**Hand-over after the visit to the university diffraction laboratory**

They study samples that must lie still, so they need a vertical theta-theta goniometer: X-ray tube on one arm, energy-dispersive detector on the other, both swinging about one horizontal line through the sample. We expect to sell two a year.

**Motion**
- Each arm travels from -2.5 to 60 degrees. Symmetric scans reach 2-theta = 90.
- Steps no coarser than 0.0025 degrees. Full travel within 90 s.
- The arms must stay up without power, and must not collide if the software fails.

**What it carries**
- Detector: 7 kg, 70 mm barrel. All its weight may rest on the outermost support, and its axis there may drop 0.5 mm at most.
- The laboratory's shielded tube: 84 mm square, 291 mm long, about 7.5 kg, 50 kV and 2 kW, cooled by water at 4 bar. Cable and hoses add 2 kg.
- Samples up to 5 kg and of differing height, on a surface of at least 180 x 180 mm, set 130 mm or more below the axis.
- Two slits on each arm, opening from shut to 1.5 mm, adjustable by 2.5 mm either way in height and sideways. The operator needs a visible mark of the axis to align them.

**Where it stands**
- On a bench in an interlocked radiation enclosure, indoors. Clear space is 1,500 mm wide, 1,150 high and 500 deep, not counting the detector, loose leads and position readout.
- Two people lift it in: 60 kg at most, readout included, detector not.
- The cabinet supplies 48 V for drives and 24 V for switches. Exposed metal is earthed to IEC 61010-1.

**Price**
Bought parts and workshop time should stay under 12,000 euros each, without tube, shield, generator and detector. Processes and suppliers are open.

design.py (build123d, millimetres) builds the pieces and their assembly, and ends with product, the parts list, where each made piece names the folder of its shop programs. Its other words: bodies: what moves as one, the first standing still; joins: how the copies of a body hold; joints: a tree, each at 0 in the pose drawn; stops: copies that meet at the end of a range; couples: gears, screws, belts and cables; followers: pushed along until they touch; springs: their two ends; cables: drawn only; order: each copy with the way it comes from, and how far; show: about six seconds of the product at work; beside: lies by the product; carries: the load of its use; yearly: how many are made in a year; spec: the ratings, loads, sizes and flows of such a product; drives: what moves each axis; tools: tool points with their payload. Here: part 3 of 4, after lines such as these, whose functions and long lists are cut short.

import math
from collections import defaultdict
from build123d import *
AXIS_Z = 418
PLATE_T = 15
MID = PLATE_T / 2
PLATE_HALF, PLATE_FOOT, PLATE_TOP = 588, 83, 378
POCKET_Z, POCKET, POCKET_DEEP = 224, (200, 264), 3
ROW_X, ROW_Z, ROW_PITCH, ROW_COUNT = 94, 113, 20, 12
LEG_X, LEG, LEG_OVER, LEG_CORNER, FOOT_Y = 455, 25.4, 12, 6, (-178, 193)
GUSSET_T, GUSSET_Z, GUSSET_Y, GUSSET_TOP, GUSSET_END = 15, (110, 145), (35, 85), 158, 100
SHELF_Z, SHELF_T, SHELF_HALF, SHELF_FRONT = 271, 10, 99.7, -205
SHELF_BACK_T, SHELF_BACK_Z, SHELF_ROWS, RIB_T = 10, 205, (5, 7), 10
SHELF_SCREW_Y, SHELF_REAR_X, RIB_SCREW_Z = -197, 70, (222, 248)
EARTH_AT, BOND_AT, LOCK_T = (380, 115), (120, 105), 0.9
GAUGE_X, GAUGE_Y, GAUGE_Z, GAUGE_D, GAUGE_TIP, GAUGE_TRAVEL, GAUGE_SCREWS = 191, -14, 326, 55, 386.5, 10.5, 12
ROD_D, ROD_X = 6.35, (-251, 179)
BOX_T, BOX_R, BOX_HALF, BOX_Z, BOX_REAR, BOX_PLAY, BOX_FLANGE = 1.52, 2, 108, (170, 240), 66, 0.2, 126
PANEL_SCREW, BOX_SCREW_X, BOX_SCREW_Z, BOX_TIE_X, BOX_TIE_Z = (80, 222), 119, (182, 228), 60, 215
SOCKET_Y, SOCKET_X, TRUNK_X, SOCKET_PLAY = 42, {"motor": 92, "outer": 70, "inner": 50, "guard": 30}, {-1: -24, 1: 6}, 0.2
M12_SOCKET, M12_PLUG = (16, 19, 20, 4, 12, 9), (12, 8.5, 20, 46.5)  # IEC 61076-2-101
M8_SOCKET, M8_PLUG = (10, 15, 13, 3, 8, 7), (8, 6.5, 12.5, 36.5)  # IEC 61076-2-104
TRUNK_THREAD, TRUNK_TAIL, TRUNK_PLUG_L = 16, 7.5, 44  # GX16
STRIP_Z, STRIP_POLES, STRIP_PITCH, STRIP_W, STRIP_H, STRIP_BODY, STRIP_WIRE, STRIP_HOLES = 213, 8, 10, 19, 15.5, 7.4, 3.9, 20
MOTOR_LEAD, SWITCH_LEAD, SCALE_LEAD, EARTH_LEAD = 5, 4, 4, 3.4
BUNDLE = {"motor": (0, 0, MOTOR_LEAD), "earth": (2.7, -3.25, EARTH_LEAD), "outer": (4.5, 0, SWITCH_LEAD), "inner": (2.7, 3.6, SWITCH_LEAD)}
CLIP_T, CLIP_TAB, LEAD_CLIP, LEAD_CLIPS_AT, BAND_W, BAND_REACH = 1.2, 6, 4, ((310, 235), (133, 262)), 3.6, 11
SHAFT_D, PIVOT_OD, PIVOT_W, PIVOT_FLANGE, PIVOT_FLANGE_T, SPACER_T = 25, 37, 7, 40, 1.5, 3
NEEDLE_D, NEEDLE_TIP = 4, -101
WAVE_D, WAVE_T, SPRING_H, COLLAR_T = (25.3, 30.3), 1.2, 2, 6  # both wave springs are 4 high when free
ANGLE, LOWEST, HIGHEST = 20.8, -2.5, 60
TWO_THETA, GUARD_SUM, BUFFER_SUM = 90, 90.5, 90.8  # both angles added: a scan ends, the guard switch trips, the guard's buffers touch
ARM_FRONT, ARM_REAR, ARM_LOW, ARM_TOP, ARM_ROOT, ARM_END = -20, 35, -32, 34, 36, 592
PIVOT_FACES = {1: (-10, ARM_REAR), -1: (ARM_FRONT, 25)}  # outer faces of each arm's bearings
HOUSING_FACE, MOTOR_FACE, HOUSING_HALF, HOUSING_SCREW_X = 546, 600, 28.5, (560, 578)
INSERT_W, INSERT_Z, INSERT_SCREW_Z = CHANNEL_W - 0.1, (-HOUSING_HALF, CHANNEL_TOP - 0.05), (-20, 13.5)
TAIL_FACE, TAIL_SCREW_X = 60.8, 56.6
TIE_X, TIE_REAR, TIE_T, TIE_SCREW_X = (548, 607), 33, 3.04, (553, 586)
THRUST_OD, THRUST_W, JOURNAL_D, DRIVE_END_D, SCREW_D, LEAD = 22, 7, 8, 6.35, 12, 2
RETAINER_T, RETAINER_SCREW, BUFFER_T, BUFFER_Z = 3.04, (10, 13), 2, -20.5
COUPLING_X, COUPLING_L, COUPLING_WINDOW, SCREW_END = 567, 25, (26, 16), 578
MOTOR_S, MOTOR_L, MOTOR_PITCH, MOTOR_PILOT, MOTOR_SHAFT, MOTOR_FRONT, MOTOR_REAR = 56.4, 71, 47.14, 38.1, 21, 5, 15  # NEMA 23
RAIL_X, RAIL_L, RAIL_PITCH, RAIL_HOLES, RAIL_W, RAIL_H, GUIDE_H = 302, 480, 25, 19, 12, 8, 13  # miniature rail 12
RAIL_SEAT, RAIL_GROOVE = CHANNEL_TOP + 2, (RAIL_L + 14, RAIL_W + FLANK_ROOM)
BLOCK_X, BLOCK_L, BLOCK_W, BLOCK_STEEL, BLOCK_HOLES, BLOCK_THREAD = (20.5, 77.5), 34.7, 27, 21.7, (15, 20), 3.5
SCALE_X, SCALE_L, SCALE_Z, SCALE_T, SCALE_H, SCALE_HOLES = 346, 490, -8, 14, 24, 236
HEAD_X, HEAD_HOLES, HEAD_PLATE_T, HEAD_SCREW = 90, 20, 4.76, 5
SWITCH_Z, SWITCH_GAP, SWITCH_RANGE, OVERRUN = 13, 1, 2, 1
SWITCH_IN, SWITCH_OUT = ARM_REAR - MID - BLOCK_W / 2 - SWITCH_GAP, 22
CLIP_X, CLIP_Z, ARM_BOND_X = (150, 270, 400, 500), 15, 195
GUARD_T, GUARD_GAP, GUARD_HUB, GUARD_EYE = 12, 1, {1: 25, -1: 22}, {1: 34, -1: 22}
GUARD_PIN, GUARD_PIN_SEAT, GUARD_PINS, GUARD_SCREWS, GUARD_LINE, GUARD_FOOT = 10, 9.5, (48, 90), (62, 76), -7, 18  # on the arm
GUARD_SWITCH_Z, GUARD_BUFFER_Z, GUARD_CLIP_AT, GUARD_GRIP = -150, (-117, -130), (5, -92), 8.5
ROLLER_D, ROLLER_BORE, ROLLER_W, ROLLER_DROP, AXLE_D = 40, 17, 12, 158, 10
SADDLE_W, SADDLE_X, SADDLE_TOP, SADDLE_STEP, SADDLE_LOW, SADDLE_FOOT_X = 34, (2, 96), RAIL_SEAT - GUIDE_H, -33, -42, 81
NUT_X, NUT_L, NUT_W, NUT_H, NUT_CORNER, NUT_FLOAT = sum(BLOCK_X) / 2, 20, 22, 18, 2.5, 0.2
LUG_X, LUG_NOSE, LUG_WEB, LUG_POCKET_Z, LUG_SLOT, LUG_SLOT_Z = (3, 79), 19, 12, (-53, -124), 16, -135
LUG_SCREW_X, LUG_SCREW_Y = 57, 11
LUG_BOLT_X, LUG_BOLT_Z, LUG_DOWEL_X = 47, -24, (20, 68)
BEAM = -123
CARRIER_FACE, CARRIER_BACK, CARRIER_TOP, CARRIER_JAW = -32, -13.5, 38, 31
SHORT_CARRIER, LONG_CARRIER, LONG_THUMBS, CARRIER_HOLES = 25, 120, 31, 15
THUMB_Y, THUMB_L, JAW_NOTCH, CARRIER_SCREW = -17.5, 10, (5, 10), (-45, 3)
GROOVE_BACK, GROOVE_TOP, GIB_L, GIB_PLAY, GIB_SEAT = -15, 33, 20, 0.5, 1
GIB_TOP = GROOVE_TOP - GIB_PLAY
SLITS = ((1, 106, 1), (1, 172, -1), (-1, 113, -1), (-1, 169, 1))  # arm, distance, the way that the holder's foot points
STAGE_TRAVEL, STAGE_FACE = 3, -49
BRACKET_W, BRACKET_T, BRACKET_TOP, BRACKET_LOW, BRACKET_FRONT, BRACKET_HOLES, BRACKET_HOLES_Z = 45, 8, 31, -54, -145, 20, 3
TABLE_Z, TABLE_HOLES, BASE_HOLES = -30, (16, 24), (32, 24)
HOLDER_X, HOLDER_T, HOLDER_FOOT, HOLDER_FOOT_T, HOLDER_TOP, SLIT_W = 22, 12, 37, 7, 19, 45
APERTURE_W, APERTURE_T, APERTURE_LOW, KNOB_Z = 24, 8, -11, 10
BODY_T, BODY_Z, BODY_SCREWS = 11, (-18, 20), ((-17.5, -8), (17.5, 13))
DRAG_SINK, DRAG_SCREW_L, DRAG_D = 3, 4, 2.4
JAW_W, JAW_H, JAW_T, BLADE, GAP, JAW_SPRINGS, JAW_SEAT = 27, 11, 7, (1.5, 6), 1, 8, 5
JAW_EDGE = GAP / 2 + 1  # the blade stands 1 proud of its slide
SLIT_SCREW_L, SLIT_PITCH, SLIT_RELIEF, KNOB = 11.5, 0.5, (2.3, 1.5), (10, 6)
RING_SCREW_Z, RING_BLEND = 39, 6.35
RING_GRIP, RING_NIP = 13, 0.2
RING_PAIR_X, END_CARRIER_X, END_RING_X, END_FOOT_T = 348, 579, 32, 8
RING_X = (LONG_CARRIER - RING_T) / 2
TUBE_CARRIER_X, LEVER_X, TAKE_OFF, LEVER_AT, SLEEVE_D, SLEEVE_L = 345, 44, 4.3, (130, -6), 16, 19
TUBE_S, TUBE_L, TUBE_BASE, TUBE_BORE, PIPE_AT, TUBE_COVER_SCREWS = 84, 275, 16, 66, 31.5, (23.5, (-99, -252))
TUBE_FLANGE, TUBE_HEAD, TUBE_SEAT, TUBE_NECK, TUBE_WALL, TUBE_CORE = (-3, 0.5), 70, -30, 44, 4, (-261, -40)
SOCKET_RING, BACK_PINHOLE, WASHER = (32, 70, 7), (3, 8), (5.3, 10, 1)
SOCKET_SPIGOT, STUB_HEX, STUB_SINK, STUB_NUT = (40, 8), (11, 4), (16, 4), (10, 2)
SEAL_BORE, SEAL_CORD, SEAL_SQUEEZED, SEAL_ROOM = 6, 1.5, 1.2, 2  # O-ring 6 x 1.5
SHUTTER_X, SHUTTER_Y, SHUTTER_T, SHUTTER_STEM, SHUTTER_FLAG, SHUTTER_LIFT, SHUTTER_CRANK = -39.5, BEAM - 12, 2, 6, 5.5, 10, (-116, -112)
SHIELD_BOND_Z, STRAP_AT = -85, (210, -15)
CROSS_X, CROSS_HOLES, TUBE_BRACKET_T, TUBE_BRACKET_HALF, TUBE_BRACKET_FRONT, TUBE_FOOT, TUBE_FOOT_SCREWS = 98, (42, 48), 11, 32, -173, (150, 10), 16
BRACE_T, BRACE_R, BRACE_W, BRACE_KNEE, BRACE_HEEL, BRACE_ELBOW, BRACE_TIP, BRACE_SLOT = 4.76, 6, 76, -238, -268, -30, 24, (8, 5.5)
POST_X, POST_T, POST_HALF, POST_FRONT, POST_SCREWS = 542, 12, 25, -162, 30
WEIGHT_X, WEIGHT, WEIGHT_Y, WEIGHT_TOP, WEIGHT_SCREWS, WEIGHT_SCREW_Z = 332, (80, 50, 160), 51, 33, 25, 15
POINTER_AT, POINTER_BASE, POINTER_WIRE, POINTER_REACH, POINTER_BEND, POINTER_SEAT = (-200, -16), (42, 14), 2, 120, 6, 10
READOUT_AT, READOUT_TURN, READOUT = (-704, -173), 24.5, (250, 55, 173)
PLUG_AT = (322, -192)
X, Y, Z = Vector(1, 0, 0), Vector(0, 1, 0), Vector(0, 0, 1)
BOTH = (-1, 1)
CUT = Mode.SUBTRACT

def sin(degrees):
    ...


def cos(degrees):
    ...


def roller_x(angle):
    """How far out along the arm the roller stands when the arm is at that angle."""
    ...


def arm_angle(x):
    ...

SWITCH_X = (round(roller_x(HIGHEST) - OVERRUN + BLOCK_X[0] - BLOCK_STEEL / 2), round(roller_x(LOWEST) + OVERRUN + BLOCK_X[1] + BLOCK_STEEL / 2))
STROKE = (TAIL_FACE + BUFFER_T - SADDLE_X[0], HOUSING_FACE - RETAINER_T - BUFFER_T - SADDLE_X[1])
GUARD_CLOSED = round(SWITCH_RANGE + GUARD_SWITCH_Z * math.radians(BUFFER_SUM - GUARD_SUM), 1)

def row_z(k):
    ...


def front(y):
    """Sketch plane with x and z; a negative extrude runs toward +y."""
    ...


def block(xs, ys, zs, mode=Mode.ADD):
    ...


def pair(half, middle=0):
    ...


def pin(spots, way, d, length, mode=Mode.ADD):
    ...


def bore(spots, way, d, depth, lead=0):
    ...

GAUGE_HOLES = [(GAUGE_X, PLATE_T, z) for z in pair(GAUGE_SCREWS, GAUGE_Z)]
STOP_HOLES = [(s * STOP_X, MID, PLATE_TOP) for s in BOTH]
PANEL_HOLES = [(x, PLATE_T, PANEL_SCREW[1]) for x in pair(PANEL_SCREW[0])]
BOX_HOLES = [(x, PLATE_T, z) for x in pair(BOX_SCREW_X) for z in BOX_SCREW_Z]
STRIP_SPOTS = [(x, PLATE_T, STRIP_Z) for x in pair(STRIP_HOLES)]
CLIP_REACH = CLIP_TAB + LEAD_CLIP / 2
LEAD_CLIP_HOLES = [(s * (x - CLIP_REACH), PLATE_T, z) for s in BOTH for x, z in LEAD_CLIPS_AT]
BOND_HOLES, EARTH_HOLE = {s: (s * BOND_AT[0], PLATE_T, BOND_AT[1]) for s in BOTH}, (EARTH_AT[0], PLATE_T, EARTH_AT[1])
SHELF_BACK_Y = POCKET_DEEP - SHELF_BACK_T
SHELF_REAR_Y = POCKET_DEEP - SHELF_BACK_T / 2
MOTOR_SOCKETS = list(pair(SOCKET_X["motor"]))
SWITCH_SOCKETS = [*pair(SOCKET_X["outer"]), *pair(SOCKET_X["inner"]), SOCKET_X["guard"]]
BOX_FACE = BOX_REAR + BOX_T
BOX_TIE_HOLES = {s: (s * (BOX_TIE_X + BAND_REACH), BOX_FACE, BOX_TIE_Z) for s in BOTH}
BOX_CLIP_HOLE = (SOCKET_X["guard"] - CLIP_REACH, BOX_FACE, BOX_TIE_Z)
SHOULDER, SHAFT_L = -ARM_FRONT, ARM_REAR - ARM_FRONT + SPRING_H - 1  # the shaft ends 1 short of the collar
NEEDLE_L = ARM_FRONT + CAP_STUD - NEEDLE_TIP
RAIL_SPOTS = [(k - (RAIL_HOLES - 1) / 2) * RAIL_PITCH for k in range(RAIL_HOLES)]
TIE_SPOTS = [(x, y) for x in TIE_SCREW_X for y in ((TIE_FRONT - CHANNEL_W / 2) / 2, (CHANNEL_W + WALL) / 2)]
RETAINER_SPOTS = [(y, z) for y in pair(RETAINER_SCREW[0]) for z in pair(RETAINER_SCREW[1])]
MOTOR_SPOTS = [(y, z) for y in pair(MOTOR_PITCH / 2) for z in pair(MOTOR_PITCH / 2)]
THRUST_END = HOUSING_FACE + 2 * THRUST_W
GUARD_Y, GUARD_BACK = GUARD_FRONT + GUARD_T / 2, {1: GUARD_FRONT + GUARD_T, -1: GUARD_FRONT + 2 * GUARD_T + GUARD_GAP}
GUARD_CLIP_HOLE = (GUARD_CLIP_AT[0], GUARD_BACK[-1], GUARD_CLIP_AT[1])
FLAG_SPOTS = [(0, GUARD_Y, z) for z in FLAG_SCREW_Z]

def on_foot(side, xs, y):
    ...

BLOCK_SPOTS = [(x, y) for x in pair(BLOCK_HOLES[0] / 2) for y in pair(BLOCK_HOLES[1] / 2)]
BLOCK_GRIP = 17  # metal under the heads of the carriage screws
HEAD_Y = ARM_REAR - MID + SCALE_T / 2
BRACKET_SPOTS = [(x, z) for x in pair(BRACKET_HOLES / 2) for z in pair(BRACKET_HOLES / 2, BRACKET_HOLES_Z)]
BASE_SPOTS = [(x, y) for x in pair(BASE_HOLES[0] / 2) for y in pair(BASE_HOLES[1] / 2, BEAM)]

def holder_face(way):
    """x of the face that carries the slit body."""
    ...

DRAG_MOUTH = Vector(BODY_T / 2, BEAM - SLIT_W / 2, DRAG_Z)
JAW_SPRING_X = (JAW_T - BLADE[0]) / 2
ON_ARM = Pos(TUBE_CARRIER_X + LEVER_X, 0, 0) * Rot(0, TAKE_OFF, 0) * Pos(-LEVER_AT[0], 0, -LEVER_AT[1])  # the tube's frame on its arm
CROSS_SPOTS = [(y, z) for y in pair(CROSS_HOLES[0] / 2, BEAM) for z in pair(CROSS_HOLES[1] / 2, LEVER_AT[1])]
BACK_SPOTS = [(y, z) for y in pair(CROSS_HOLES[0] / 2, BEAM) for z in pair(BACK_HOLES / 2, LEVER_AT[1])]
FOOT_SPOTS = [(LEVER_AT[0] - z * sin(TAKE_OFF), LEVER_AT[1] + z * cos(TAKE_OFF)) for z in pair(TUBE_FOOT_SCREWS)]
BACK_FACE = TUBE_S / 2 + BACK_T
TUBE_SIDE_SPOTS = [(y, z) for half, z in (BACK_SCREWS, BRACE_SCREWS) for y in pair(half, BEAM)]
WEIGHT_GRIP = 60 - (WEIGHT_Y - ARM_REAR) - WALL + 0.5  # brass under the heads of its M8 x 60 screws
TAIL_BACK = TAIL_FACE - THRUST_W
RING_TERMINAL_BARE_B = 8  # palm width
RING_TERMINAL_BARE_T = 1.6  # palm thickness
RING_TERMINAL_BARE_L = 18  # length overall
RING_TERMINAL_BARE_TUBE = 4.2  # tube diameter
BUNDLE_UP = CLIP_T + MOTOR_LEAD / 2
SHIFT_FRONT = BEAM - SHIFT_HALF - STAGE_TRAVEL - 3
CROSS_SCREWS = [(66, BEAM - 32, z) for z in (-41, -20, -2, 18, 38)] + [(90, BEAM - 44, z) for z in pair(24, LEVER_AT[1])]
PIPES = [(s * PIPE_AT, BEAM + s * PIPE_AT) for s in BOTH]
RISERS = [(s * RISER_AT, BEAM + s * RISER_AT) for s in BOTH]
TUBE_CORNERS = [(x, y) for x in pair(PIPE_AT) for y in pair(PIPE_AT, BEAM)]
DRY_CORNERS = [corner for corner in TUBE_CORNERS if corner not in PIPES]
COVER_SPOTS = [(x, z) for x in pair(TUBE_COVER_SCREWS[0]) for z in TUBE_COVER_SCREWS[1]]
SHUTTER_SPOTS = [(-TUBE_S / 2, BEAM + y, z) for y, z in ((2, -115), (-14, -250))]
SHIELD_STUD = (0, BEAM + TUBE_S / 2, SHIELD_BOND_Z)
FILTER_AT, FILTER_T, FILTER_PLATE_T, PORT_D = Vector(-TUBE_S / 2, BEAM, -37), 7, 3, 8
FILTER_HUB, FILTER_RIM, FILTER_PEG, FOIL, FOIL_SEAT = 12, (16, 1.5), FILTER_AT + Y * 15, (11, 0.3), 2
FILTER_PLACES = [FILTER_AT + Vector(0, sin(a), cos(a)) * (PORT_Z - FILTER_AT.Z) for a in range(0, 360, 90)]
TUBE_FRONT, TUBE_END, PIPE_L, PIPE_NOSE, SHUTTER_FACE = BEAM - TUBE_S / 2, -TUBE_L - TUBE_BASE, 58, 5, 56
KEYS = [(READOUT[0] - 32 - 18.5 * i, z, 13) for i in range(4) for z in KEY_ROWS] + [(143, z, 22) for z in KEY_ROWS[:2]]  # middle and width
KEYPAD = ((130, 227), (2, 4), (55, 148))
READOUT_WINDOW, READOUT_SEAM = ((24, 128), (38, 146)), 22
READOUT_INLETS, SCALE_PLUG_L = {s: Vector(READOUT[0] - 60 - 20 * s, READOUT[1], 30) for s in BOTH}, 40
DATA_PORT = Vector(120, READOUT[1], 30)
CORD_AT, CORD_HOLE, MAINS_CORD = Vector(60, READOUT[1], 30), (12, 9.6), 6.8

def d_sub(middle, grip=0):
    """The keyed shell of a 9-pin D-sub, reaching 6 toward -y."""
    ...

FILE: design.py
def make_readout_case():
    w, d, h = READOUT
    with BuildPart() as case:
        block((0, w), (0, d), (0, h))
        fillet(case.edges().filter_by(Axis.Y), 5)
        chamfer(case.faces().sort_by(Axis.Y)[0].edges(), 2)
        block((0, w), (0, 1), (34, 35.5), CUT)
        block(READOUT_WINDOW[0], (0, 2), READOUT_WINDOW[1], CUT)
        block(*KEYPAD, CUT)
        for x, z, wide in KEYS:
            block(pair(wide / 2 + 0.1, x), (0, 2), pair(6.6, z), CUT)
        with BuildSketch(front(READOUT_SEAM)), Locations((w / 2, h / 2)):
            Rectangle(w, h)
            RectangleRounded(w - 1.2, h - 1.2, 4.4, mode=CUT)
        extrude(amount=1, mode=CUT)
        add([d_sub(inlet) for inlet in (*READOUT_INLETS.values(), DATA_PORT)], mode=CUT)
        bore([CORD_AT], -Y, *CORD_HOLE)
    return case.part


def make_readout_cord_grip():
    with BuildPart() as grip:
        pin([CORD_AT], -Y, *CORD_HOLE)
        pin([CORD_AT], Y, 15, 6.4)
        bore([CORD_AT - Y * CORD_HOLE[1]], Y, MAINS_CORD, 20)
    return grip.part


def make_readout_window():
    with BuildPart() as window:
        block(READOUT_WINDOW[0], (0.5, 2), READOUT_WINDOW[1])
    return window.part


def make_readout_keys():
    with BuildPart() as keys:
        block(*KEYPAD)
        with BuildSketch(front(2)):
            for x, z, wide in KEYS:
                with Locations((x, z)):
                    RectangleRounded(wide, 13, 1.5)
        extrude(amount=3.5)
    return keys.part


# ---------------------------------------------------------------- where each copy stands, and the order of assembly
PLACES, BODIES = defaultdict(list), defaultdict(list, frame=[])
JOINS, JOINTS, COUPLES, FOLLOWERS, STOPS, SPRINGS, DRIVES, CABLES = ([] for _ in range(8))
WORLD = Location()
NAME = {1: "tube", -1: "detector"}
ARM = {s: Location((0, 0, AXIS_Z), (0, -s * ANGLE, 0)) for s in BOTH}
LINE = {s: ARM[s] * Pos(0, MID, 0) * Rot(0, 0, 90 - 90 * s) for s in BOTH}  # x out along the screw, z up
REAR = {s: LINE[s] * Rot(90 - 90 * s, 0, 0) for s in BOTH}  # x out along the screw, y to the rear
GUARD = {s: ARM[s] * Rot(0, s * BUFFER_SUM / 2, 0) for s in BOTH}
TUBE = ARM[1] * ON_ARM
ROLLER_X = roller_x(ANGLE)
EARTH = Plane(EARTH_HOLE, x_dir=-Z, z_dir=Y).location
FRAME_BONDS = {s: Plane(BOND_HOLES[s], x_dir=Z, z_dir=Y).location for s in BOTH}
ARM_BONDS = {s: ARM[s] * Plane((s * ARM_BOND_X, ARM_REAR, CLIP_Z), x_dir=-s * X, z_dir=Y).location for s in BOTH}
SHIELD_BONDS = (ARM[1] * Plane((STRAP_AT[0], ARM_FRONT, STRAP_AT[1]), x_dir=X, z_dir=-Y).location, TUBE * Plane(SHIELD_STUD, x_dir=Z, z_dir=Y).location)


def point(frame, spot):
    return [round(v, 4) for v in (frame * Pos(Vector(spot))).position]


def heading(frame, way):
    return [round(v, 6) for v in (frame * Pos(Vector(way))).position - frame.position]


def along(frame, spot, way):
    """A place whose z points that way."""
    return frame * Plane(spot, z_dir=way).location


def copy(piece, place, body):
    PLACES[piece].append(place)
    BODIES[body].append(f"{piece}-{len(PLACES[piece])}")
    return BODIES[body][-1]


def put(names, frame=None, way=None, travel=40):
    step = {"put": [names] if isinstance(names, str) else list(names)}
    return step if frame is None else {**step, "from": heading(frame, way), "travel": travel}


def put_by(name, frame, *moves):
    return {"put": [name], "path": [heading(frame, move) for move in moves]}


def screws(piece, frame, spots, way, body):
    """Screws whose heads bear at the spots and face that way."""
    length = int(piece.rpartition("x")[2])
    return put([copy(piece, along(frame, spot, way), body) for spot in spots], frame, way, length + 12)


def group(name, steps, frame, way, travel):
    return [{"group": name, "steps": steps}, put("@" + name, frame, way, travel)]


def joint(name, kind, on, moves, frame, spot, axis, **more):
    JOINTS.append({"name": name, "type": kind, "on": on, "moves": moves, "at": point(frame, spot), "axis": heading(frame, axis), **more})


def bearing(kind, place, outer_body, inner_body):
    return [copy(f"{kind} outer", place, outer_body), copy(f"{kind} inner", place, inner_body)]


def terminal(seat, body):
    return [put(copy("Ring terminal", seat, body), seat, Z, 15), put(copy("Lock washer", seat * Pos(0, 0, RING_TERMINAL_BARE_T), body), seat, Z, 15),
            screws("Cap screw M4x8", seat, [(0, 0, RING_TERMINAL_BARE_T + LOCK_T)], Z, body)]

def junction_box():
    """The panel is wired on the bench; the cover goes over it on the plate, and the leads plug in from below."""
    body, sockets, plugs = "frame", [], []
    for name, xs, (_, _, _, proud, _, _) in (("Motor", MOTOR_SOCKETS, M12_SOCKET), ("Switch", SWITCH_SOCKETS, M8_SOCKET)):
        seats = [along(WORLD, (x, SOCKET_Y, BOX_Z[0]), -Z) for x in xs]
        sockets += [put([copy(f"{name} socket", seat, body) for seat in seats], WORLD, -Z, 25),
                    put([copy(f"{name} socket nut", Pos(x, SOCKET_Y, BOX_Z[0] + BOX_T), body) for x in xs], WORLD, Z, 22)]
        plugs += [copy(f"{name} plug", seat * Pos(0, 0, proud), body) for seat in seats]
    for x, names in zip(TRUNK_X.values(), (("Socket", "Socket plug"), ("Signal socket", "Signal plug"))):
        seat = along(WORLD, (x, SOCKET_Y, BOX_Z[0] + BOX_T), -Z)
        sockets += [put(copy(names[0], seat, body), WORLD, Z, 20), put(copy("Socket nut", seat * Pos(0, 0, BOX_T), body), WORLD, -Z, 20)]
        plugs += [copy(names[1], seat, body)]
    holes = [*BOX_TIE_HOLES.values(), BOX_CLIP_HOLE]
    clips = [copy("Bundle clip", Pos(hole) * Rot(0, -90 * s, 0), body) for s, hole in BOX_TIE_HOLES.items()] + [copy("Lead clip", Pos(BOX_CLIP_HOLE) * Rot(0, 90, 0), body)]
    cover = [put(copy("Box cover", WORLD, body)), put(clips, WORLD, Y, 20), screws("Cap screw M4x10", WORLD, [Vector(hole) + Y * 2 * CLIP_T for hole in holes], Y, body),
             put([copy("Nut M4", along(WORLD, Vector(hole) - Y * BOX_T, -Y), body) for hole in holes], WORLD, -Y, 15)]
    return [*group("socket panel", [put(copy("Socket panel", WORLD, body)), *sockets], WORLD, Y, 40),
            screws("Cap screw M4x8", WORLD, [Vector(hole) + Y * BOX_T for hole in PANEL_HOLES], Y, body) | {"travel": 65},
            put(copy("Terminal strip", Plane((0, PLATE_T + BOX_T, STRIP_Z), x_dir=X, z_dir=Y).location, body), WORLD, Y, 60),
            screws("Cap screw M3x16", WORLD, [Vector(hole) + Y * (BOX_T + STRIP_BODY) for hole in STRIP_SPOTS], Y, body) | {"travel": 65},
            *group("box cover", cover, WORLD, Y, 60), screws("Cap screw M4x8", WORLD, [Vector(hole) + Y * BOX_T for hole in BOX_HOLES], Y, body) | {"travel": 65},
            put(plugs, WORLD, -Z, 20)]


def stand():
    body = "frame"
    plate = copy("Frame plate", WORLD, body)
    steps = [put(plate), screws("Pan screw M4x8", WORLD, STOP_HOLES, Z, body)]
    for s in BOTH:
        leg = Pos(s * LEG_X, 0, 0)
        steps += [put(copy("Gusset", leg, body), WORLD, Y),
                  screws("Cap screw M6x20", leg, [(0, 6.5, z) for z in GUSSET_Z], -Y, body),
                  put(copy("Outrigger", leg * Pos(0, 0, PLATE_FOOT - LEG / 2), body), WORLD, -Z, 20),
                  screws("Cap screw M6x35", leg, [(0, y, PLATE_FOOT - LEG) for y in GUSSET_Y], -Z, body)]
        for y in FOOT_Y:
            foot = leg * Pos(0, y, 0)
            parts = [put([copy("Foot stud", foot, body), copy("Foot pad", foot, body)]),
                     put(copy("Nut M8", foot * Pos(0, 0, PLATE_FOOT - LEG - 6.8), body), WORLD, Z)]
            steps += group(f"foot {s} {y}", parts, WORLD, -Z, 30)
    shelf = [put(copy("Shelf back", WORLD, body)), put(copy("Shelf rib", WORLD, body), WORLD, -Y),
             screws("Cap screw M5x16", WORLD, [(0, POCKET_DEEP - 5.5, z) for z in RIB_SCREW_Z], Y, body),
             put(copy("Shelf", WORLD, body), WORLD, Z),
             screws("Flat screw M3x16", WORLD, [(0, SHELF_SCREW_Y, SHELF_Z), *[(x, SHELF_REAR_Y, SHELF_Z) for x in pair(SHELF_REAR_X)]], Z, body)]
    steps += group("shelf", shelf, WORLD, -Y, 40)
    steps += [screws("Cap screw M5x20", WORLD, [(x, SHELF_BACK_Y, row_z(k)) for x in pair(ROW_X) for k in SHELF_ROWS], -Y, body),
              *junction_box(),
              put([copy("Lead clip", Pos(hole) * Rot(0, math.copysign(90, hole[0]), 0), body) for hole in LEAD_CLIP_HOLES], WORLD, Y, 20),
              screws("Cap screw M4x8", WORLD, [Vector(hole) + Y * 2 * CLIP_T for hole in LEAD_CLIP_HOLES], Y, body),
              *[step for seat in (*FRAME_BONDS.values(), EARTH) for step in terminal(seat, body)]]
    gauge = Pos(GAUGE_X, 0, GAUGE_Z)
    stem = gauge * Pos(0, GAUGE_Y, 0)
    parts = [copy("Gauge case", gauge, body), copy("Gauge dial", gauge, body), copy("Gauge hand", gauge * Rot(0, 38, 0), body),
             copy("Gauge cap", stem, body), copy("Gauge plunger", stem, "gauge plunger")]
    steps += [put(parts, WORLD, -Y), screws("Cap screw M4x20", WORLD, GAUGE_HOLES, Y, body)]
    return steps


def carriage(side):
    """Saddle, guide blocks, screw, lug and roller, built aside."""
    name, frame = NAME[side], LINE[side] * Pos(ROLLER_X, 0, 0)
    arm, body, spindle, roller = (f"{name} {part}" for part in ("arm", "carriage", "screw", "roller"))
    saddle = copy("Saddle", frame, body)
    screw = copy("Lead screw", along(LINE[side], (0, 0, 0), X), spindle)
    nut = copy("Lead nut", frame * Pos(NUT_X, 0, 0), body)
    tail = bearing("Tail bearing", along(LINE[side], (TAIL_FACE, 0, 0), -X), arm, spindle)
    circlip = copy("Circlip", along(LINE[side], (TAIL_BACK, 0, 0), -X), spindle)
    lug = copy("Lug", frame, body)
    dowels = [copy("Dowel 4x16", frame * Pos(x, 0, SADDLE_LOW - 8), body) for x in LUG_DOWEL_X]
    wheel = bearing("Roller", along(frame, (0, -ROLLER_W / 2, -ROLLER_DROP), Y), roller, body)
    bushes = [copy("Roller bush", along(frame, (0, s * ROLLER_W / 2, -ROLLER_DROP), -s * Y), body) for s in BOTH]
    axle = copy("Dowel 10x32", along(frame, (0, -16, -ROLLER_DROP), Y), body)
    under = SADDLE_STEP - HEAD_PLATE_T
    steps = [put(saddle), put([copy("Rail block", frame * Pos(x, 0, RAIL_SEAT), body) for x in BLOCK_X], frame, Z, 20),
             screws("Cap screw M3x20", frame, [(b + x, y, SADDLE_TOP - BLOCK_GRIP) for b in BLOCK_X for x, y in BLOCK_SPOTS], -Z, body) | {"travel": 65}]
    legs = [put(lug), put(dowels, frame, Z, 20)]
    legs += group(f"{name} wheel", [put(wheel), put(bushes[0], frame, -Y, 15), put(bushes[1], frame, Y, 15)], frame, -Z, 50)
    legs += [put(axle, frame, -Y, 45)]
    steps += group(f"{name} lug", legs, frame, -Z, 30)
    steps += [screws("Cap screw M8x30", frame, [(LUG_BOLT_X, 0, LUG_BOLT_Z)], Z, body) | {"travel": 80},
              screws("Cap screw M4x20", frame, [(LUG_SCREW_X, y, LUG_POCKET_Z[0]) for y in pair(LUG_SCREW_Y)], -Z, body),
              put(nut, frame, Z, 35), put(screw, frame, X, 260), put(tail, frame, -X, 20), put(circlip, frame, -X, 10),
              put(copy("Head bracket", frame * Pos(HEAD_X, 0, SADDLE_STEP - HEAD_PLATE_T / 2) * Rot(90 - 90 * side, 0, 0), body), frame, -Z, 20),
              screws("Cap screw M4x12", frame, [(HEAD_X, y, under) for y in pair(HEAD_SCREW)], -Z, body)]
    JOINS.extend([[tail[1], screw, "press"], [axle, lug, "press"], *[[d, lug, "press"] for d in dowels], *[[b, wheel[1], "press"] for b in bushes]])
    return steps, saddle, screw, nut, wheel[0]


def pivot_bearing(side, rear):
    way = -Y if rear else Y
    rings = bearing("Pivot bearing", along(ARM[side], (0, PIVOT_FACES[side][rear], 0), way), f"{NAME[side]} arm", "frame")
    JOINS.append([rings[0], f"{NAME[side].capitalize()} beam-1", "press"])
    return put(rings, WORLD, -way, 20)


def guard():
    """The flag's lever on the tube arm, then the switch's lever over it on the detector arm."""
    frame, body = GUARD[1], "tube arm"
    steps = {1: [put(copy("Flag lever", frame, body)), put(copy("Guard flag", frame, body), frame, X, 15), screws("Flat screw M3x10", frame, FLAG_SPOTS, X, body)]}
    frame, body = GUARD[-1], "detector arm"
    lever = copy("Switch lever", frame, body)
    buffers = [copy("Buffer", along(frame, (BUFFER_T, GUARD_Y, z), X), body) for z in GUARD_BUFFER_Z]
    switch, nut = (along(frame, (x, GUARD_Y, GUARD_SWITCH_Z), X) for x in (GUARD_CLOSED + SWITCH_IN, BUFFER_T + GUARD_T))
    steps[-1] = [put(lever), put(buffers, frame, -X, 10), put(copy("Limit switch", switch, body), frame, X, 25), put(copy("Thin nut M8x1", nut, body), frame, X, 30),
                 put(copy("Lead clip", frame * Pos(GUARD_CLIP_HOLE) * Rot(0, 90, 0), body), frame, Y, 20), screws("Cap screw M4x8", frame, [Vector(GUARD_CLIP_HOLE) + Y * 2 * CLIP_T], Y, body)]
    JOINS.extend([buffer, lever, "glue"] for buffer in buffers)
    # Should the switch fail, a stalled drive puts 1.5 kN on the buffers; they and the levers give 1.9 degrees, and the roots stay apart.
    return [step for s in (1, -1) for step in (*group(f"{NAME[s]} lever", steps[s], WORLD, Y, 60),
                                               screws("Cap screw M4x16", GUARD[s], on_foot(s, GUARD_SCREWS, ARM_REAR + GUARD_GRIP), Y, f"{NAME[s]} arm") | {"travel": 40})]


def arm(side):
    """One arm with its drive, scale, switches and the pivot bearing next to the plate, built on the bench."""
    name, frame, line, rear = NAME[side], ARM[side], LINE[side], REAR[side]
    body, slide, spindle = f"{name} arm", f"{name} carriage", f"{name} screw"
    beam_copy = copy(f"{name.capitalize()} beam", frame, body)
    steps = [put(beam_copy), put(copy("Rail", line * Pos(RAIL_X, 0, RAIL_SEAT), body), line, -Z, 70),
             screws("Cap screw M3x10", line, [(RAIL_X + x, 0, RAIL_SEAT - RAIL_H + 4.5) for x in RAIL_SPOTS], -Z, body) | {"travel": 70}]
    tail = copy("Tail block", line, body)
    buffers = [copy("Buffer", along(line, (TAIL_FACE, 0, BUFFER_Z), -X), body), copy("Buffer", along(line, (HOUSING_FACE - RETAINER_T, 0, BUFFER_Z), X), body)]
    steps += group(f"{name} tail", [put(tail), put(buffers[0], line, X, 10)], line, -Z, 70)
    steps += [screws("Cap screw M4x16", frame, [(side * TAIL_SCREW_X, ARM_REAR - 4.5, z) for z in INSERT_SCREW_Z], Y, body)]
    inner, saddle, screw, nut, roller = carriage(side)
    steps += group(f"{name} slide", inner, line, X, ARM_END)

    housing, retainer = copy("Motor housing", line, body), copy("Bearing retainer", line, body)
    thrust = [bearing("Thrust bearing", along(line, (HOUSING_FACE + k * THRUST_W, 0, 0), X), body, spindle) for k in (1, 0)]
    inner = [put(housing), *[put(b, line, -X, 25) for b in thrust], put(retainer, line, -X, 15),
             screws("Flat screw M3x10", line, [(HOUSING_FACE - RETAINER_T, y, z) for y, z in RETAINER_SPOTS], -X, body), put(buffers[1], line, -X, 10)]
    steps += group(f"{name} housing", inner, line, X, 70)
    coupling = copy("Coupling", along(line, (COUPLING_X, 0, 0), X), spindle)
    motor = rear * Pos(MOTOR_FACE, 0, 0)
    case = [copy(f"Motor {part}", motor, body) for part in ("stator", "flange", "end")]
    rotor = copy("Motor rotor", motor, spindle)
    thrust_nut = copy("Thin nut M8x1", along(line, (THRUST_END, 0, 0), X), spindle)
    steps += [screws("Cap screw M4x16", frame, [(side * x, ARM_REAR - 4.5, z) for x in HOUSING_SCREW_X for z in INSERT_SCREW_Z], Y, body),
              put(thrust_nut, line, X, 50), put(coupling, line, X, 45), put(case + [rotor], line, X, 40),
              screws("Cap screw M5x12", motor, [(MOTOR_FRONT, y, z) for y, z in MOTOR_SPOTS], X, body) | {"travel": 90},
              put(copy("Tie plate", line * Pos(0, 0, ARM_LOW - TIE_T / 2) * Rot(90 - 90 * side, 0, 0), body), line, -Z, 20),
              screws("Pan screw M3x10", frame, [(side * x, MID + y, ARM_LOW - TIE_T) for x, y in TIE_SPOTS], -Z, body)]

    head = frame * Pos(side * (ROLLER_X + HEAD_X), MID + HEAD_Y, SADDLE_STEP)
    steps += [put([copy("Scale housing", frame * Pos(side * SCALE_X, ARM_REAR, SCALE_Z), body), copy("Scale head", head, slide)], frame, Y, 30),
              screws("Cap screw M4x16", frame, [(side * x, ARM_REAR + SCALE_T - 5.5, SCALE_Z) for x in pair(SCALE_HOLES, SCALE_X)], Y, body),
              screws("Cap screw M4x12", head, [(x, 0, -HEAD_PLATE_T) for x in pair(HEAD_HOLES)], -Z, slide)]
    seats = [along(frame, (side * x, ARM_REAR, SWITCH_Z), Y) for x in SWITCH_X]
    steps += [put([copy("Limit switch", seat, body) for seat in seats], frame, Y, 25), put([copy("Thin nut M8x1", seat, body) for seat in seats], frame, Y, 30),
              put([copy("Arm clip" if k else "Bundle clip", frame * Pos(side * x, ARM_REAR, CLIP_Z), body) for k, x in enumerate(CLIP_X)], frame, Y, 20),
              screws("Cap screw M4x8", frame, [(side * x, ARM_REAR + 2 * CLIP_T, CLIP_Z) for x in CLIP_X], Y, body), *terminal(ARM_BONDS[side], body)]
    dowels = [copy("Dowel 10x20", along(frame, (side * x, ARM_REAR - GUARD_PIN_SEAT, GUARD_LINE), Y), body) for x in GUARD_PINS]
    steps += [put(dowels, frame, Y, 20), pivot_bearing(side, rear=side < 0)]
    JOINS.extend([dowel, beam_copy, "press"] for dowel in dowels)
    JOINS.extend([[buffers[0], tail, "glue"], [buffers[1], retainer, "glue"], [coupling, screw, "clamp"], [coupling, rotor, "clamp"]])
    JOINS.append([thrust_nut, screw, "glue"])  # threadlocker

    reach = [x - ROLLER_X for x in STROKE]
    joint(body, "hinge", "frame", body, WORLD, (0, MID, AXIS_Z), -side * Y, range=[arm_angle(x) - ANGLE for x in STROKE[::-1]])
    joint(slide, "slide", body, slide, line, (ROLLER_X, 0, 0), X, range=reach)
    joint(spindle, "hinge", body, spindle, line, (HOUSING_FACE, 0, 0), X)
    joint(f"{name} roller", "hinge", slide, f"{name} roller", line, (ROLLER_X, 0, -ROLLER_DROP), Y)
    STOPS.extend({"joint": slide, "at": end, "between": [saddle, buffer]} for end, buffer in zip(reach, buffers))
    FOLLOWERS.append({"joint": body, "between": [roller, "Frame plate-1"], "toward": -1})
    COUPLES.append({"follows": spindle, "drive": slide, "ratio": -360 / LEAD, "between": [screw, nut], "unit": True})
    # The loaded tube arm asks 430 N at most.
    # 520 N take 0.46 to 0.62 N m of the motor's 1.5 (friction 0.1 to 0.15), and give 82 N m or more at the pivot.
    # The thread's lead of 3.3 degrees is under its friction angle of 5.9, so the arm stays up without power.
    DRIVES.append({"joint": slide, "by": [case[0], rotor], "rated": 520, "peak": 1040, "speed": 5, "brake": False})
    return group(f"{name} beam", steps, line, X, 120)


def pivot():
    """The forks go over the lug and each other with 0.5 to spare; spacer, springs and the outer bearings follow along the shaft."""
    body, axis = "frame", along(WORLD, (0, ARM_FRONT, AXIS_Z), Y)
    shaft, cap = copy("Pivot shaft", axis, body), copy("Pivot cap", axis, body)
    needle = copy("Axis needle", along(WORLD, (0, NEEDLE_TIP + NEEDLE_L, AXIS_Z), -Y), body)
    JOINS.append([needle, cap, "glue"])  # retaining compound
    back = axis * Pos(0, 0, ARM_REAR - ARM_FRONT)
    return [put(shaft, WORLD, -Y, 80), put(copy("Pivot sleeve", axis * Pos(0, 0, SHOULDER + PLATE_T), body), WORLD, Y, 30),
            put(copy("Pivot spacer", axis * Pos(0, 0, PIVOT_W), body), WORLD, -Y, 20), pivot_bearing(-1, rear=False),
            *group("pivot", [put(cap), put(needle, WORLD, Y, NEEDLE_L + 5)], WORLD, -Y, 30),
            put(copy("Inner wave spring", back * Pos(0, 0, -PIVOT_W - SPACER_T), body), WORLD, Y, 20), pivot_bearing(1, rear=True),
            put(copy("Outer wave spring", back, body), WORLD, Y, 15), put(copy("Pivot collar", back * Pos(0, 0, SPRING_H), body), WORLD, Y, 15),
            screws("Cap screw M8x20", back, [(0, 0, SPRING_H + COLLAR_T)], Z, body)]


def clamp_on(name, steps, frame, length, thumbs, body):
    """Hooks a carrier under the dovetail, slides its gibs in and tightens the thumb screws."""
    steps = [{"group": name, "steps": steps}, put_by("@" + name, frame, (0, 0, -4.2), (0, -60, 0))]
    for x in thumbs:
        way = -1 if x < 0 else 1
        steps += [put_by(copy("Gib", frame * Pos(x, 0, 0), body), frame, (way * (length / 2 + GIB_L / 2 + 1) - x, 0, 0), (0, 0, 40)),
                  put(copy("Thumb screw", frame * Pos(x, THUMB_Y, GIB_TOP - GIB_SEAT + THUMB_L), body), frame, Z, 25)]
    return steps


def carrier_screws(piece, frame, xs, body):
    return screws(piece, frame, [(x, ARM_FRONT - 5.5, z) for x in xs for z in pair(CARRIER_HOLES)], Y, body)


def slit(number, side, distance, way):
    frame, name = ARM[side] * Pos(side * distance, 0, 0), f"slit {number}"
    body, lift, shift, knob, jaw = f"{NAME[side]} arm", f"{name} height", f"{name} shift", f"{name} screw", f"{name} jaw"
    upright = [copy("Lift base", frame, body), copy("Lift table", frame, lift), copy("Lift micrometer", frame, body)]
    level = [copy("Shift base", frame, lift), copy("Shift table", frame, shift), copy("Shift micrometer", frame, lift),
             *[copy("Stage screw", along(frame, (x, SHIFT_FRONT, -41.5), -Y), lift) for x in pair(17)],
             *[copy("Stage screw", along(frame, (22, y, -42), X), lift) for y in pair(12, BEAM)]]
    steps = [put(copy("Short carrier", frame, body)), put(upright, frame, -Y, 20), carrier_screws("Cap screw M5x12", frame, [0], body),
             put(copy("Slit bracket", frame, lift), frame, -Y, 20),
             screws("Cap screw M3x10", frame, [(x, STAGE_FACE - BRACKET_T + 3.5, z) for x, z in BRACKET_SPOTS], -Y, lift),
             put(level, frame, Z, 20), screws("Cap screw M3x10", frame, [(x, y, BRACKET_LOW + 3.5) for x, y in BASE_SPOTS], -Z, lift),
             put(copy("Slit holder " + "AB"[way < 0], frame, shift), frame, Z, 20),
             screws("Cap screw M3x8", frame, [(way * TABLE_HOLES[0] / 2, y, TABLE_Z + HOLDER_FOOT_T - 3.5) for y in pair(TABLE_HOLES[1] / 2, BEAM)], Z, shift)]
    face = frame * Pos(holder_face(way), 0, 0)
    seats = [face * Pos(0, BEAM, -JAW_EDGE) * Rot(180, 0, 0), face * Pos(0, BEAM, JAW_EDGE)]
    slides = [copy("Jaw slide", seat, on) for seat, on in zip(seats, (shift, jaw))]
    blades = [copy("Jaw blade", seat, on) for seat, on in zip(seats, (shift, jaw))]
    coil_ends = [[(JAW_SPRING_X, y, z) for z in pair(JAW_EDGE + JAW_SEAT)] for y in pair(JAW_SPRINGS, BEAM)]
    coils = [copy("Jaw spring", face * Pos(ends[0]), shift) for ends in coil_ends]
    case = copy("Slit body", face, shift)
    tip = (BODY_T / 2, BEAM, JAW_EDGE + JAW_H)
    adjuster = copy("Slit screw", face * Pos(tip) * Pos(0, 0, SLIT_SCREW_L), knob)
    jaws = [put(slides[0]), put(blades[0], face, X, 10), put(coils, face, Z, 15), *group(f"{name} upper jaw", [put(slides[1]), put(blades[1], face, X, 10)], face, Z, 15)]
    plug = copy("Friction plug", along(face, DRAG_MOUTH + Y * (DRAG_SINK + DRAG_SCREW_L), Y), shift)
    drag = [put(plug, face, -Y, 30), screws(f"Set screw M3x{DRAG_SCREW_L}", face, [DRAG_MOUTH + Y * DRAG_SINK], -Y, shift)]
    steps += group(f"{name} body", [put(case), *group(f"{name} jaws", jaws, face, -X, 20), put(adjuster, face, Z, 20), *drag], face, X, 30)
    steps += [screws("Cap screw M3x16", face, [(BODY_T - 3.5, BEAM + y, z) for y, z in BODY_SCREWS], X, shift),
              put(copy("Aperture plate", face, shift), face, Z, 45),
              put(copy("Slit screw", along(face, (0.5 - HOLDER_T / 2, BEAM - APERTURE_W / 2 + 0.1 - SLIT_SCREW_L, KNOB_Z), -Y), shift), face, -Y, 20)]
    JOINS.extend([[blade, slide, "glue"] for blade, slide in zip(blades, slides)])
    joint(lift, "slide", body, lift, frame, (0, -41, 0), Z, range=list(pair(STAGE_TRAVEL)), holds_by=upright[:2])
    joint(shift, "slide", lift, shift, frame, (0, BEAM, -37), Y, range=list(pair(STAGE_TRAVEL)), holds_by=level[:2])
    joint(knob, "screw", shift, knob, face, tip, Z, pitch=SLIT_PITCH, range=[360 * way_out / SLIT_PITCH for way_out in (-GAP, BODY_Z[1] - tip[2] + 0.5)],
          comes_out=True, holds_by=[plug, adjuster])
    joint(jaw, "slide", shift, jaw, face, tip, Z, range=list(pair(GAP)))
    FOLLOWERS.append({"joint": jaw, "between": [slides[1], adjuster], "toward": 1})
    SPRINGS.extend({"copy": coil, "from": [shift, point(face, ends[0])], "to": [jaw, point(face, ends[1])]} for coil, ends in zip(coils, coil_ends))
    return clamp_on(name, steps, frame, SHORT_CARRIER, [0], body)


def ring_cap(frame, body):
    return [put(copy("Ring cap", frame, body), frame, -Y, 20), screws("Cap screw M4x20", frame, [(0, BEAM - RING_GRIP, z) for z in pair(RING_SCREW_Z)], -Y, body) | {"travel": 55}]


def detector_rings():
    body, frame = "detector arm", ARM[-1] * Pos(-RING_PAIR_X, 0, 0)
    seats = [frame * Pos(x, 0, 0) for x in pair(RING_X)]
    steps = [put(copy("Ring carrier", frame, body)), put([copy("Detector ring", seat, body) for seat in seats], frame, -Y, 20),
             carrier_screws("Cap screw M5x16", frame, pair(RING_X), body), *[step for seat in seats for step in ring_cap(seat, body)]]
    order = clamp_on("rings", steps, frame, LONG_CARRIER, pair(LONG_THUMBS), body)
    frame = ARM[-1] * Pos(-END_CARRIER_X, 0, 0)
    seat = frame * Pos(-END_RING_X, 0, 0)
    steps = [put(copy("Short carrier", frame, body)), put(copy("End ring", seat, body), frame, -Y, 20), carrier_screws("Cap screw M5x14", frame, [0], body), *ring_cap(seat, body)]
    return order + clamp_on("end ring", steps, frame, SHORT_CARRIER, [0], body)


def shield(body):
    """The shield with its shutter, water stubs, tube, filter wheel and earth lug."""
    box, blade = copy("Shutter box", TUBE, body), copy("Shutter blade", TUBE, "shutter")
    plate, wheel = copy("Filter plate", TUBE, body), copy("Filter wheel", TUBE, "filter wheel")
    foils = [copy("Filter foil", along(TUBE, place - X * (FILTER_T - FOIL_SEAT), -X), "filter wheel") for place in FILTER_PLACES[1:]]
    base, mouth = copy("Tube base", TUBE, body), copy("Socket ring", TUBE * Pos(0, BEAM, TUBE_END - SOCKET_RING[2]), body)
    foot = [put([base, mouth]),
            *[put([copy("Water pipe", TUBE * Pos(x, y, -TUBE_L), body), copy("Water nut", TUBE * Pos(x, y, TUBE_END - PIPE_L - 17), body)], TUBE, -Z, 30) for x, y in PIPES],
            put([copy("Stub nut", TUBE * Pos(x, y, -TUBE_L - STUB_SINK[1]), body) for x, y in PIPES], TUBE, Z, 15)]
    steps = [put([copy("Tube housing", TUBE, body), copy("Tube cover", TUBE, body), box, copy("Shutter lamp", TUBE, body), blade]),
             screws("Pan screw M5x10", TUBE, [(x, TUBE_FRONT - 0.5, z) for x, z in COVER_SPOTS], -Y, body),
             screws("Cap screw M4x16", TUBE, [(4.5 - SHUTTER_FACE, y, z) for _, y, z in SHUTTER_SPOTS], -X, body),
             put([copy("O-ring", TUBE * Pos(x, y, SEAL_ROOM / 2 - TUBE_L), body) for x, y in PIPES], TUBE, -Z, 10),
             *group("tube foot", foot, TUBE, -Z, 20), screws("Cap screw M5x20", TUBE, [(x, y, TUBE_END + 5.5) for x, y in DRY_CORNERS], -Z, body),
             put([copy("O-ring", TUBE * Pos(x, y, TUBE_SEAT - SEAL_SQUEEZED / 2), body) for x, y in RISERS], TUBE, Z, 40),
             put([copy("X-ray tube", TUBE, body), copy("Tube head plate", TUBE, body)], TUBE, Z, TUBE_L + 10),
             screws("Flat screw M3x10", TUBE, [(x, y, TUBE_FLANGE[1]) for x, y in TUBE_CORNERS], Z, body),
             put([plate, wheel, *foils], TUBE, -X, 15), screws("Flat screw M4x12", TUBE, [FILTER_AT - X * FILTER_T], -X, body), *terminal(SHIELD_BONDS[1], body)]
    JOINS.extend([[mouth, base, "press"], *[[foil, wheel, "glue"] for foil in foils]])
    joint("filter wheel", "hinge", body, "filter wheel", TUBE, FILTER_AT - X * FILTER_PLATE_T, X, holds_by=[plate, wheel])
    joint("shutter", "slide", body, "shutter", TUBE, (SHUTTER_X, SHUTTER_Y, SHUTTER_CRANK[1]), Z, range=[0, SHUTTER_LIFT])
    DRIVES.append({"joint": "shutter", "by": [box, blade], "rated": 2, "peak": 4, "speed": 100, "brake": False})
    return steps

def tube():
    body, frame = "tube arm", ARM[1] * Pos(TUBE_CARRIER_X, 0, 0)
    seat = CARRIER_FACE - TUBE_FOOT[1]
    pillar = along(TUBE, (LEVER_AT[0], seat, LEVER_AT[1]), -Y)
    lever = ARM[1] * Plane((TUBE_CARRIER_X + LEVER_X, seat - SLEEVE_L, 0), x_dir=(cos(9), 0, -sin(9)), z_dir=-Y).location
    stage = [copy("Cross stage", TUBE, body), *[copy("Cross screw", along(TUBE, spot, -Y), body) for spot in CROSS_SCREWS]]
    steps = [put(copy("Tube carrier", frame, body)), screws("Pan screw M5x10", frame, [(CARRIER_SCREW[0], CARRIER_FACE, CARRIER_SCREW[1])], -Y, body),
             put(copy("Tube bracket", TUBE, body), TUBE, -Y, 20),
             screws("Cap screw M5x20", TUBE, [(x, seat, z) for x, z in FOOT_SPOTS], -Y, body),
             put(stage, TUBE, -X, 20),
             screws("Cap screw M4x12", TUBE, [(CROSS_X + TUBE_BRACKET_T - 4.5, y, z) for y, z in CROSS_SPOTS], X, body),
             put(copy("Lever sleeve", pillar, body), TUBE, -Y, 130), put([copy("Lever stud", lever, body), copy("Lever handle", lever, body)], TUBE, -Y, 160),
             put(copy("Tube back", TUBE, body), TUBE, -X, 20),
             screws("Flat screw M4x12", TUBE, [(TUBE_S / 2, y, z) for y, z in BACK_SPOTS], -X, body)]
    order = clamp_on("tube mount", steps, frame, LONG_CARRIER, pair(LONG_THUMBS), body)
    frame = ARM[1] * Pos(POST_X, 0, 0)
    steps = [put(copy("Short carrier", frame, body)), put(copy("Brace post", frame, body), frame, -Y, 20), carrier_screws("Cap screw M5x16", frame, [0], body)]
    order += clamp_on("brace post", steps, frame, SHORT_CARRIER, [0], body)
    order += terminal(SHIELD_BONDS[0], body) + group("tube shield", shield(body), TUBE, -Y, 130)
    weight = ARM[1] * Pos(WEIGHT_X, 0, 0)
    return order + [screws("Cap screw M5x12", TUBE, [(BACK_FACE, y, z) for y, z in TUBE_SIDE_SPOTS[:2]], X, body),
                    put(copy("Brace", ARM[1], body), TUBE, -Y, 130),
                    put([copy("Washer M5", along(TUBE, (BACK_FACE + BRACE_T, y, z), X), body) for y, z in TUBE_SIDE_SPOTS[2:]], TUBE, X, 10),
                    screws("Cap screw M5x18", TUBE, [(BACK_FACE + BRACE_T + WASHER[2], y, z) for y, z in TUBE_SIDE_SPOTS[2:]], X, body),
                    screws("Cap screw M5x16", ARM[1], [(POST_X - POST_T / 2 - BRACE_T, y, 0) for y in pair(POST_SCREWS, BEAM)], -X, body),
                    put([copy("Weight sleeve", along(weight, (x, ARM_REAR, WEIGHT_SCREW_Z), Y), body) for x in pair(WEIGHT_SCREWS)], weight, Y, 20),
                    put(copy("Balance weight", weight, body), weight, Y, 20),
                    screws("Cap screw M8x60", weight, [(x, WEIGHT_Y + WEIGHT_GRIP, WEIGHT_SCREW_Z) for x in pair(WEIGHT_SCREWS)], Y, body)]


DESK = Pos(*READOUT_AT, 0) * Rot(0, 0, READOUT_TURN)


def bench():
    body, pointer = "frame", Pos(*POINTER_AT, 0)
    rod = copy("Alignment rod", Pos(0, -ROD_D / 2, SHELF_Z + ROD_D / 2), body)
    base, wire = copy("Pointer base", pointer, body), copy("Pointer wire", pointer, body)
    plugs = [copy("Scale plug", DESK * Pos(inlet), body) for inlet in (*READOUT_INLETS.values(), DATA_PORT)]
    JOINS.extend([[rod, "Shelf-1", "rests"], [wire, base, "glue"]])
    JOINS.extend([plug, "Readout case-1", "press"] for plug in plugs)  # plugged in by hand and held by their jackscrews
    return [put_by(rod, WORLD, (0, 0, 10), (0, -60, 0)), *group("pointer", [put(base), put(wire, WORLD, Z, 20)], WORLD, -Y, 200),
            put([copy(f"Readout {part}", DESK, body) for part in ("case", "window", "keys", "cord grip")], WORLD, -X, 150), put(plugs, DESK, Y, 20),
            put(copy("Shutter plug", Pos(*PLUG_AT, 0), body), WORLD, -Y, 60)]


ORDER = stand() + arm(1) + arm(-1) + pivot() + guard()
ORDER += [step for k, where in enumerate(SLITS, 1) for step in slit(k, *where)] + detector_rings() + tube() + bench()
joint("gauge plunger", "slide", "frame", "gauge plunger", WORLD, (GAUGE_X, GAUGE_Y, GAUGE_Z), Z, range=[-GAUGE_TRAVEL, 0])
FOLLOWERS.append({"joint": "gauge plunger", "between": ["Gauge plunger-1", "Tube beam-1"], "toward": 1})

# ---------------------------------------------------------------- cables
TRUNK, SHUTTER_LEAD, DATA_LEAD, BOX_WIRES = 7, 6, 5, {"motor": 4, "switch": 2, "signals": 3}
SCALE_LOOP, SCALE_BEND, REAR_LANE, EARTH_GREEN = 150, 20, 230, "#5d9a3c plastic"
BARREL = (RING_TERMINAL_BARE_L - RING_TERMINAL_BARE_B / 2, 0, RING_TERMINAL_BARE_TUBE / 2)  # where the wire enters an earth lug
TRUNK_COILS = {-1: ((62, -55), 120, 15.25, 90), 1: ((195, 165), 115, 8.25, 180)}  # centre, radius, turns, the angle at which each begins
TRUNK_TAILS = {-1: ((220, -228), (455, -212), (635, -178)), 1: ((455, 130), (635, 150))}  # on toward the cabinet
SHUTTER_COIL = Plane((288, -105, 92), x_dir=(-0.05, 0.2, 1), z_dir=(1, 0.25, 0)).location


def station(body, frame, spot, way):
    return [body, point(frame, spot), heading(frame, Vector(way).normalized())]


def cable(d, finish, *stations):
    CABLES.append({"d": d, "finish": finish, "through": list(stations)})


def coil(frame, d, radius, turns, start, laps):
    """A spare length, wound inward and outward in layers."""
    stations = []
    for k in range(round(4 * turns) + 1):
        angle, wound = start + 90 * k, k / 4 / laps
        r = radius - 1.1 * d * laps * abs(wound - 2 * round(wound / 2))
        stations.append(station("frame", frame, (r * cos(angle), r * sin(angle), d / 2 + 1.2 * d * wound), (-sin(angle), cos(angle), 0)))
    return stations


def to_plug(x, y, socket_x, socket, plug):
    """From behind the box, through a drip loop, up into a plug."""
    start, end = Vector(x, y, BOX_Z[0] - socket[3] - plug[3]), Vector(socket_x, SOCKET_Y, BOX_Z[0] - socket[3] - plug[3])
    return [station("frame", WORLD, start, -Z), station("frame", WORLD, (start + end) / 2 - Z * (end - start).length / 2, end - start), station("frame", WORLD, end, Z)]


def wire_arm(side):
    frame, body, inward = ARM[side], f"{NAME[side]} arm", -side * X
    y, z, rear = ARM_REAR + BUNDLE_UP, CLIP_Z + BAND_REACH, BOX_FACE + BUNDLE_UP

    def on_arm(s, y, z, way):
        return station(body, frame, (side * s, y, z), way)

    def bundled(lead, clips):
        """Along the arm's ties, in a slack bow behind the pivot and the guard, and down through the tie on the box."""
        off, aside, _ = BUNDLE[lead]
        line = [(body, frame, (s, y, z), (-1, 0, 0)) for s in (*clips, *pair(-4, CLIP_X[0]))]
        line += [(body, frame, (105, 68, 8), (-1, 0.7, -0.45)), (body, frame, (55, 100, -8), (-1, 0.6, -0.35)),
                 ("frame", WORLD, (18, 135, PLATE_TOP), (-0.1, 0.15, -1)), ("frame", WORLD, (45, 115, 290), (0.3, -0.55, -1))]
        line += [("frame", WORLD, (BOX_TIE_X, rear, height), (0, 0, -1)) for height in pair(-6, BOX_TIE_Z)]
        stations = []
        for on, place, (s, *rest), (ds, *more) in line:
            way = Vector(side * ds, *more).normalized()
            up = Y.cross(way).normalized()
            stations.append(station(on, place, Vector(side * s, *rest) + way.cross(up) * off + up * side * aside, way))
        return stations

    clips = (CLIP_X[-1] + 4, *CLIP_X[-2:0:-1])
    end, (inner, outer), tip = MOTOR_FACE + MOTOR_L - MOTOR_REAR / 2, SWITCH_X, ARM_REAR + SWITCH_OUT
    cable(MOTOR_LEAD, "black rubber", on_arm(end, MID + MOTOR_S / 2, 0, Y), on_arm(end - 25, 61, 5, inward), on_arm(outer + 30, y, z, inward),
          *bundled("motor", clips), *to_plug(side * (BOX_TIE_X + 16), rear, side * SOCKET_X["motor"], M12_SOCKET, M12_PLUG))
    cable(SWITCH_LEAD, "black rubber", on_arm(outer, tip, SWITCH_Z, Y), on_arm(outer + 16, tip + 16, SWITCH_Z + 2, -inward), on_arm(outer + 32, tip + 2, SWITCH_Z + 7, Z / 4 - Y),
          on_arm(outer + 16, y + BUNDLE["outer"][0], z, inward), *bundled("outer", clips), *to_plug(side * BOX_TIE_X, rear + 5, side * SOCKET_X["outer"], M8_SOCKET, M8_PLUG))
    cable(SWITCH_LEAD, "black rubber", on_arm(inner, tip, SWITCH_Z, Y), on_arm(inner + 16, tip + 16, SWITCH_Z + 3, Z / 5 - inward), on_arm(CLIP_X[0] + 4, tip + 16, z - 5, Z / 5 - inward),
          on_arm(CLIP_X[0] + 20, tip, z + 2, Z / 4 - Y), *bundled("inner", ()), *to_plug(side * SOCKET_X["inner"], rear + 3, side * SOCKET_X["inner"], M8_SOCKET, M8_PLUG))

    # An earth strap bridges the pivot's bearings.
    cable(EARTH_LEAD, EARTH_GREEN, station(body, ARM_BONDS[side], BARREL, X), *bundled("earth", ()),
          station("frame", WORLD, (side * BOX_HALF, rear - 10, BOX_Z[0] - 12), -inward / 2 - Y - Z / 2), station("frame", FRAME_BONDS[side], BARREL, -X))

    # The scale's lead hangs free for 450, behind the lug and the plate, to a clip that grips it; at the top of the range it needs 405.
    slide, ((clip_x, clip_z), (drop_x, drop_z)), clip_y = f"{NAME[side]} carriage", LEAD_CLIPS_AT, PLATE_T + CLIP_T + LEAD_CLIP / 2
    head = Vector(side * (ROLLER_X + HEAD_X - HEAD_HOLES - 8), MID + HEAD_Y, SADDLE_STEP + 6)
    lane, inlet, low = REAR_LANE + 4 * side, READOUT_INLETS[side], SCALE_LEAD / 2
    loop = [((clip_x - 2 * SCALE_BEND, head.Y, SCALE_LOOP + SCALE_BEND), -Z), ((clip_x - SCALE_BEND, (head.Y + clip_y) / 2, SCALE_LOOP), -inward - Y / 2),
            *[((clip_x, clip_y, height), Z) for height in (SCALE_LOOP + SCALE_BEND, *pair(6, clip_z))],
            *[((x, clip_y, drop_z + 6 + SCALE_BEND), inward) for x in (clip_x - 2 * SCALE_BEND, drop_x + SCALE_BEND)],
            *[((drop_x, clip_y, height), -Z) for height in (*pair(-6, drop_z), PLATE_FOOT + 20)]]
    cable(SCALE_LEAD, "black rubber", station(slide, frame, head, inward), station(slide, frame, head + (inward - Z) * SCALE_BEND, inward / 4 - Z),
          *[station("frame", WORLD, (side * s, *rest), way) for (s, *rest), way in loop], station("frame", WORLD, (side * drop_x - 40, 90, 55), (-1, 1, -0.4)),
          station("frame", WORLD, (side * drop_x - 200, lane - 50, low), Y / 4 - X), station("frame", WORLD, (-LEG_X, lane, low), -X),
          station("frame", DESK, inlet + Vector(0, 140, low - inlet.Z), -Y), station("frame", DESK, inlet + Y * SCALE_PLUG_L, -Y))

    centre, radius, turns, start = TRUNK_COILS[side]
    spare = coil(Pos(*centre, 0), TRUNK, radius, turns, start, 4)[1:]
    over = [station("frame", WORLD, (70, 62, 46), X - Z / 6)] * (side > 0)  # across the other coil
    cable(TRUNK, "#c9cdc8 plastic", *[station("frame", WORLD, (TRUNK_X[side], SOCKET_Y, height), -Z) for height in (BOX_Z[0] + BOX_T - TRUNK_PLUG_L, PLATE_FOOT + 10)], *over, *spare,
          *[station("frame", WORLD, (*spot, TRUNK / 2), X) for spot in TRUNK_TAILS[side]])


def wire_guard():
    """From the switch up the lever's back to a clip, and in a slack bow to the clip on the box."""
    tail, up, x = GUARD_CLOSED + SWITCH_IN + SWITCH_OUT, CLIP_T + LEAD_CLIP / 2, SOCKET_X["guard"]
    clip = Vector(GUARD_CLIP_HOLE) + Vector(CLIP_REACH, up)
    on_lever = [((tail, GUARD_Y, GUARD_SWITCH_Z), X), ((tail + 16, GUARD_Y + 5, GUARD_SWITCH_Z + 16), Z + Y / 2), ((tail - 4, clip.Y, clip.Z - 25), Z / 3 - X),
                (clip - Z * 6, Z), (clip + Z * 6, Z), (clip + Vector(0, 14, 20), Y), (clip + Vector(0, 32, 0), -Z)]
    on_frame = [((x - 8, 104, 280), (0, -0.3, -1)), *[((x, BOX_FACE + up, height), -Z) for height in pair(-6, BOX_TIE_Z)]]
    cable(SWITCH_LEAD, "black rubber", *[station("detector arm", GUARD[-1], *where) for where in on_lever], *[station("frame", WORLD, *where) for where in on_frame],
          *to_plug(x, BOX_FACE + up, x, M8_SOCKET, M8_PLUG))


def wire_box():
    """Each motor's four cores go straight to the drives' socket."""
    trunk, poles, edges = BOX_Z[0] + BOX_T + TRUNK_TAIL, PLATE_T + BOX_T + STRIP_WIRE, pair(STRIP_W / 2, STRIP_Z)

    def wire(kind, *line):
        cable(BOX_WIRES[kind], "black rubber", *[station("frame", WORLD, *where) for where in line])

    for s, x in zip(BOTH, MOTOR_SOCKETS):
        end = TRUNK_X[-1] + s * BOX_WIRES["motor"] / 2
        wire("motor", ((x, SOCKET_Y, BOX_Z[0] + M12_SOCKET[1]), Z), (((x + end) / 2, SOCKET_Y + 12, STRIP_Z), -s * X), ((end, SOCKET_Y, trunk), -Z))
    for x in SWITCH_SOCKETS:
        start, end = Vector(x, SOCKET_Y, BOX_Z[0] + M8_SOCKET[1]), Vector(x / 2, poles, edges[0])
        wire("switch", (start, Z), ((start + end) / 2, (end.X - x, poles - SOCKET_Y, 0)), (end, Z))
    x, bend = TRUNK_X[1], (SOCKET_Y - poles) / 2
    wire("signals", ((x, SOCKET_Y, trunk), Z), ((x, SOCKET_Y, edges[1]), Z), ((x, poles + bend, edges[1] + bend), -Y), ((STRIP_PITCH / 2, poles, edges[1]), -Z))


for s in BOTH:
    wire_arm(s)
wire_guard()
wire_box()
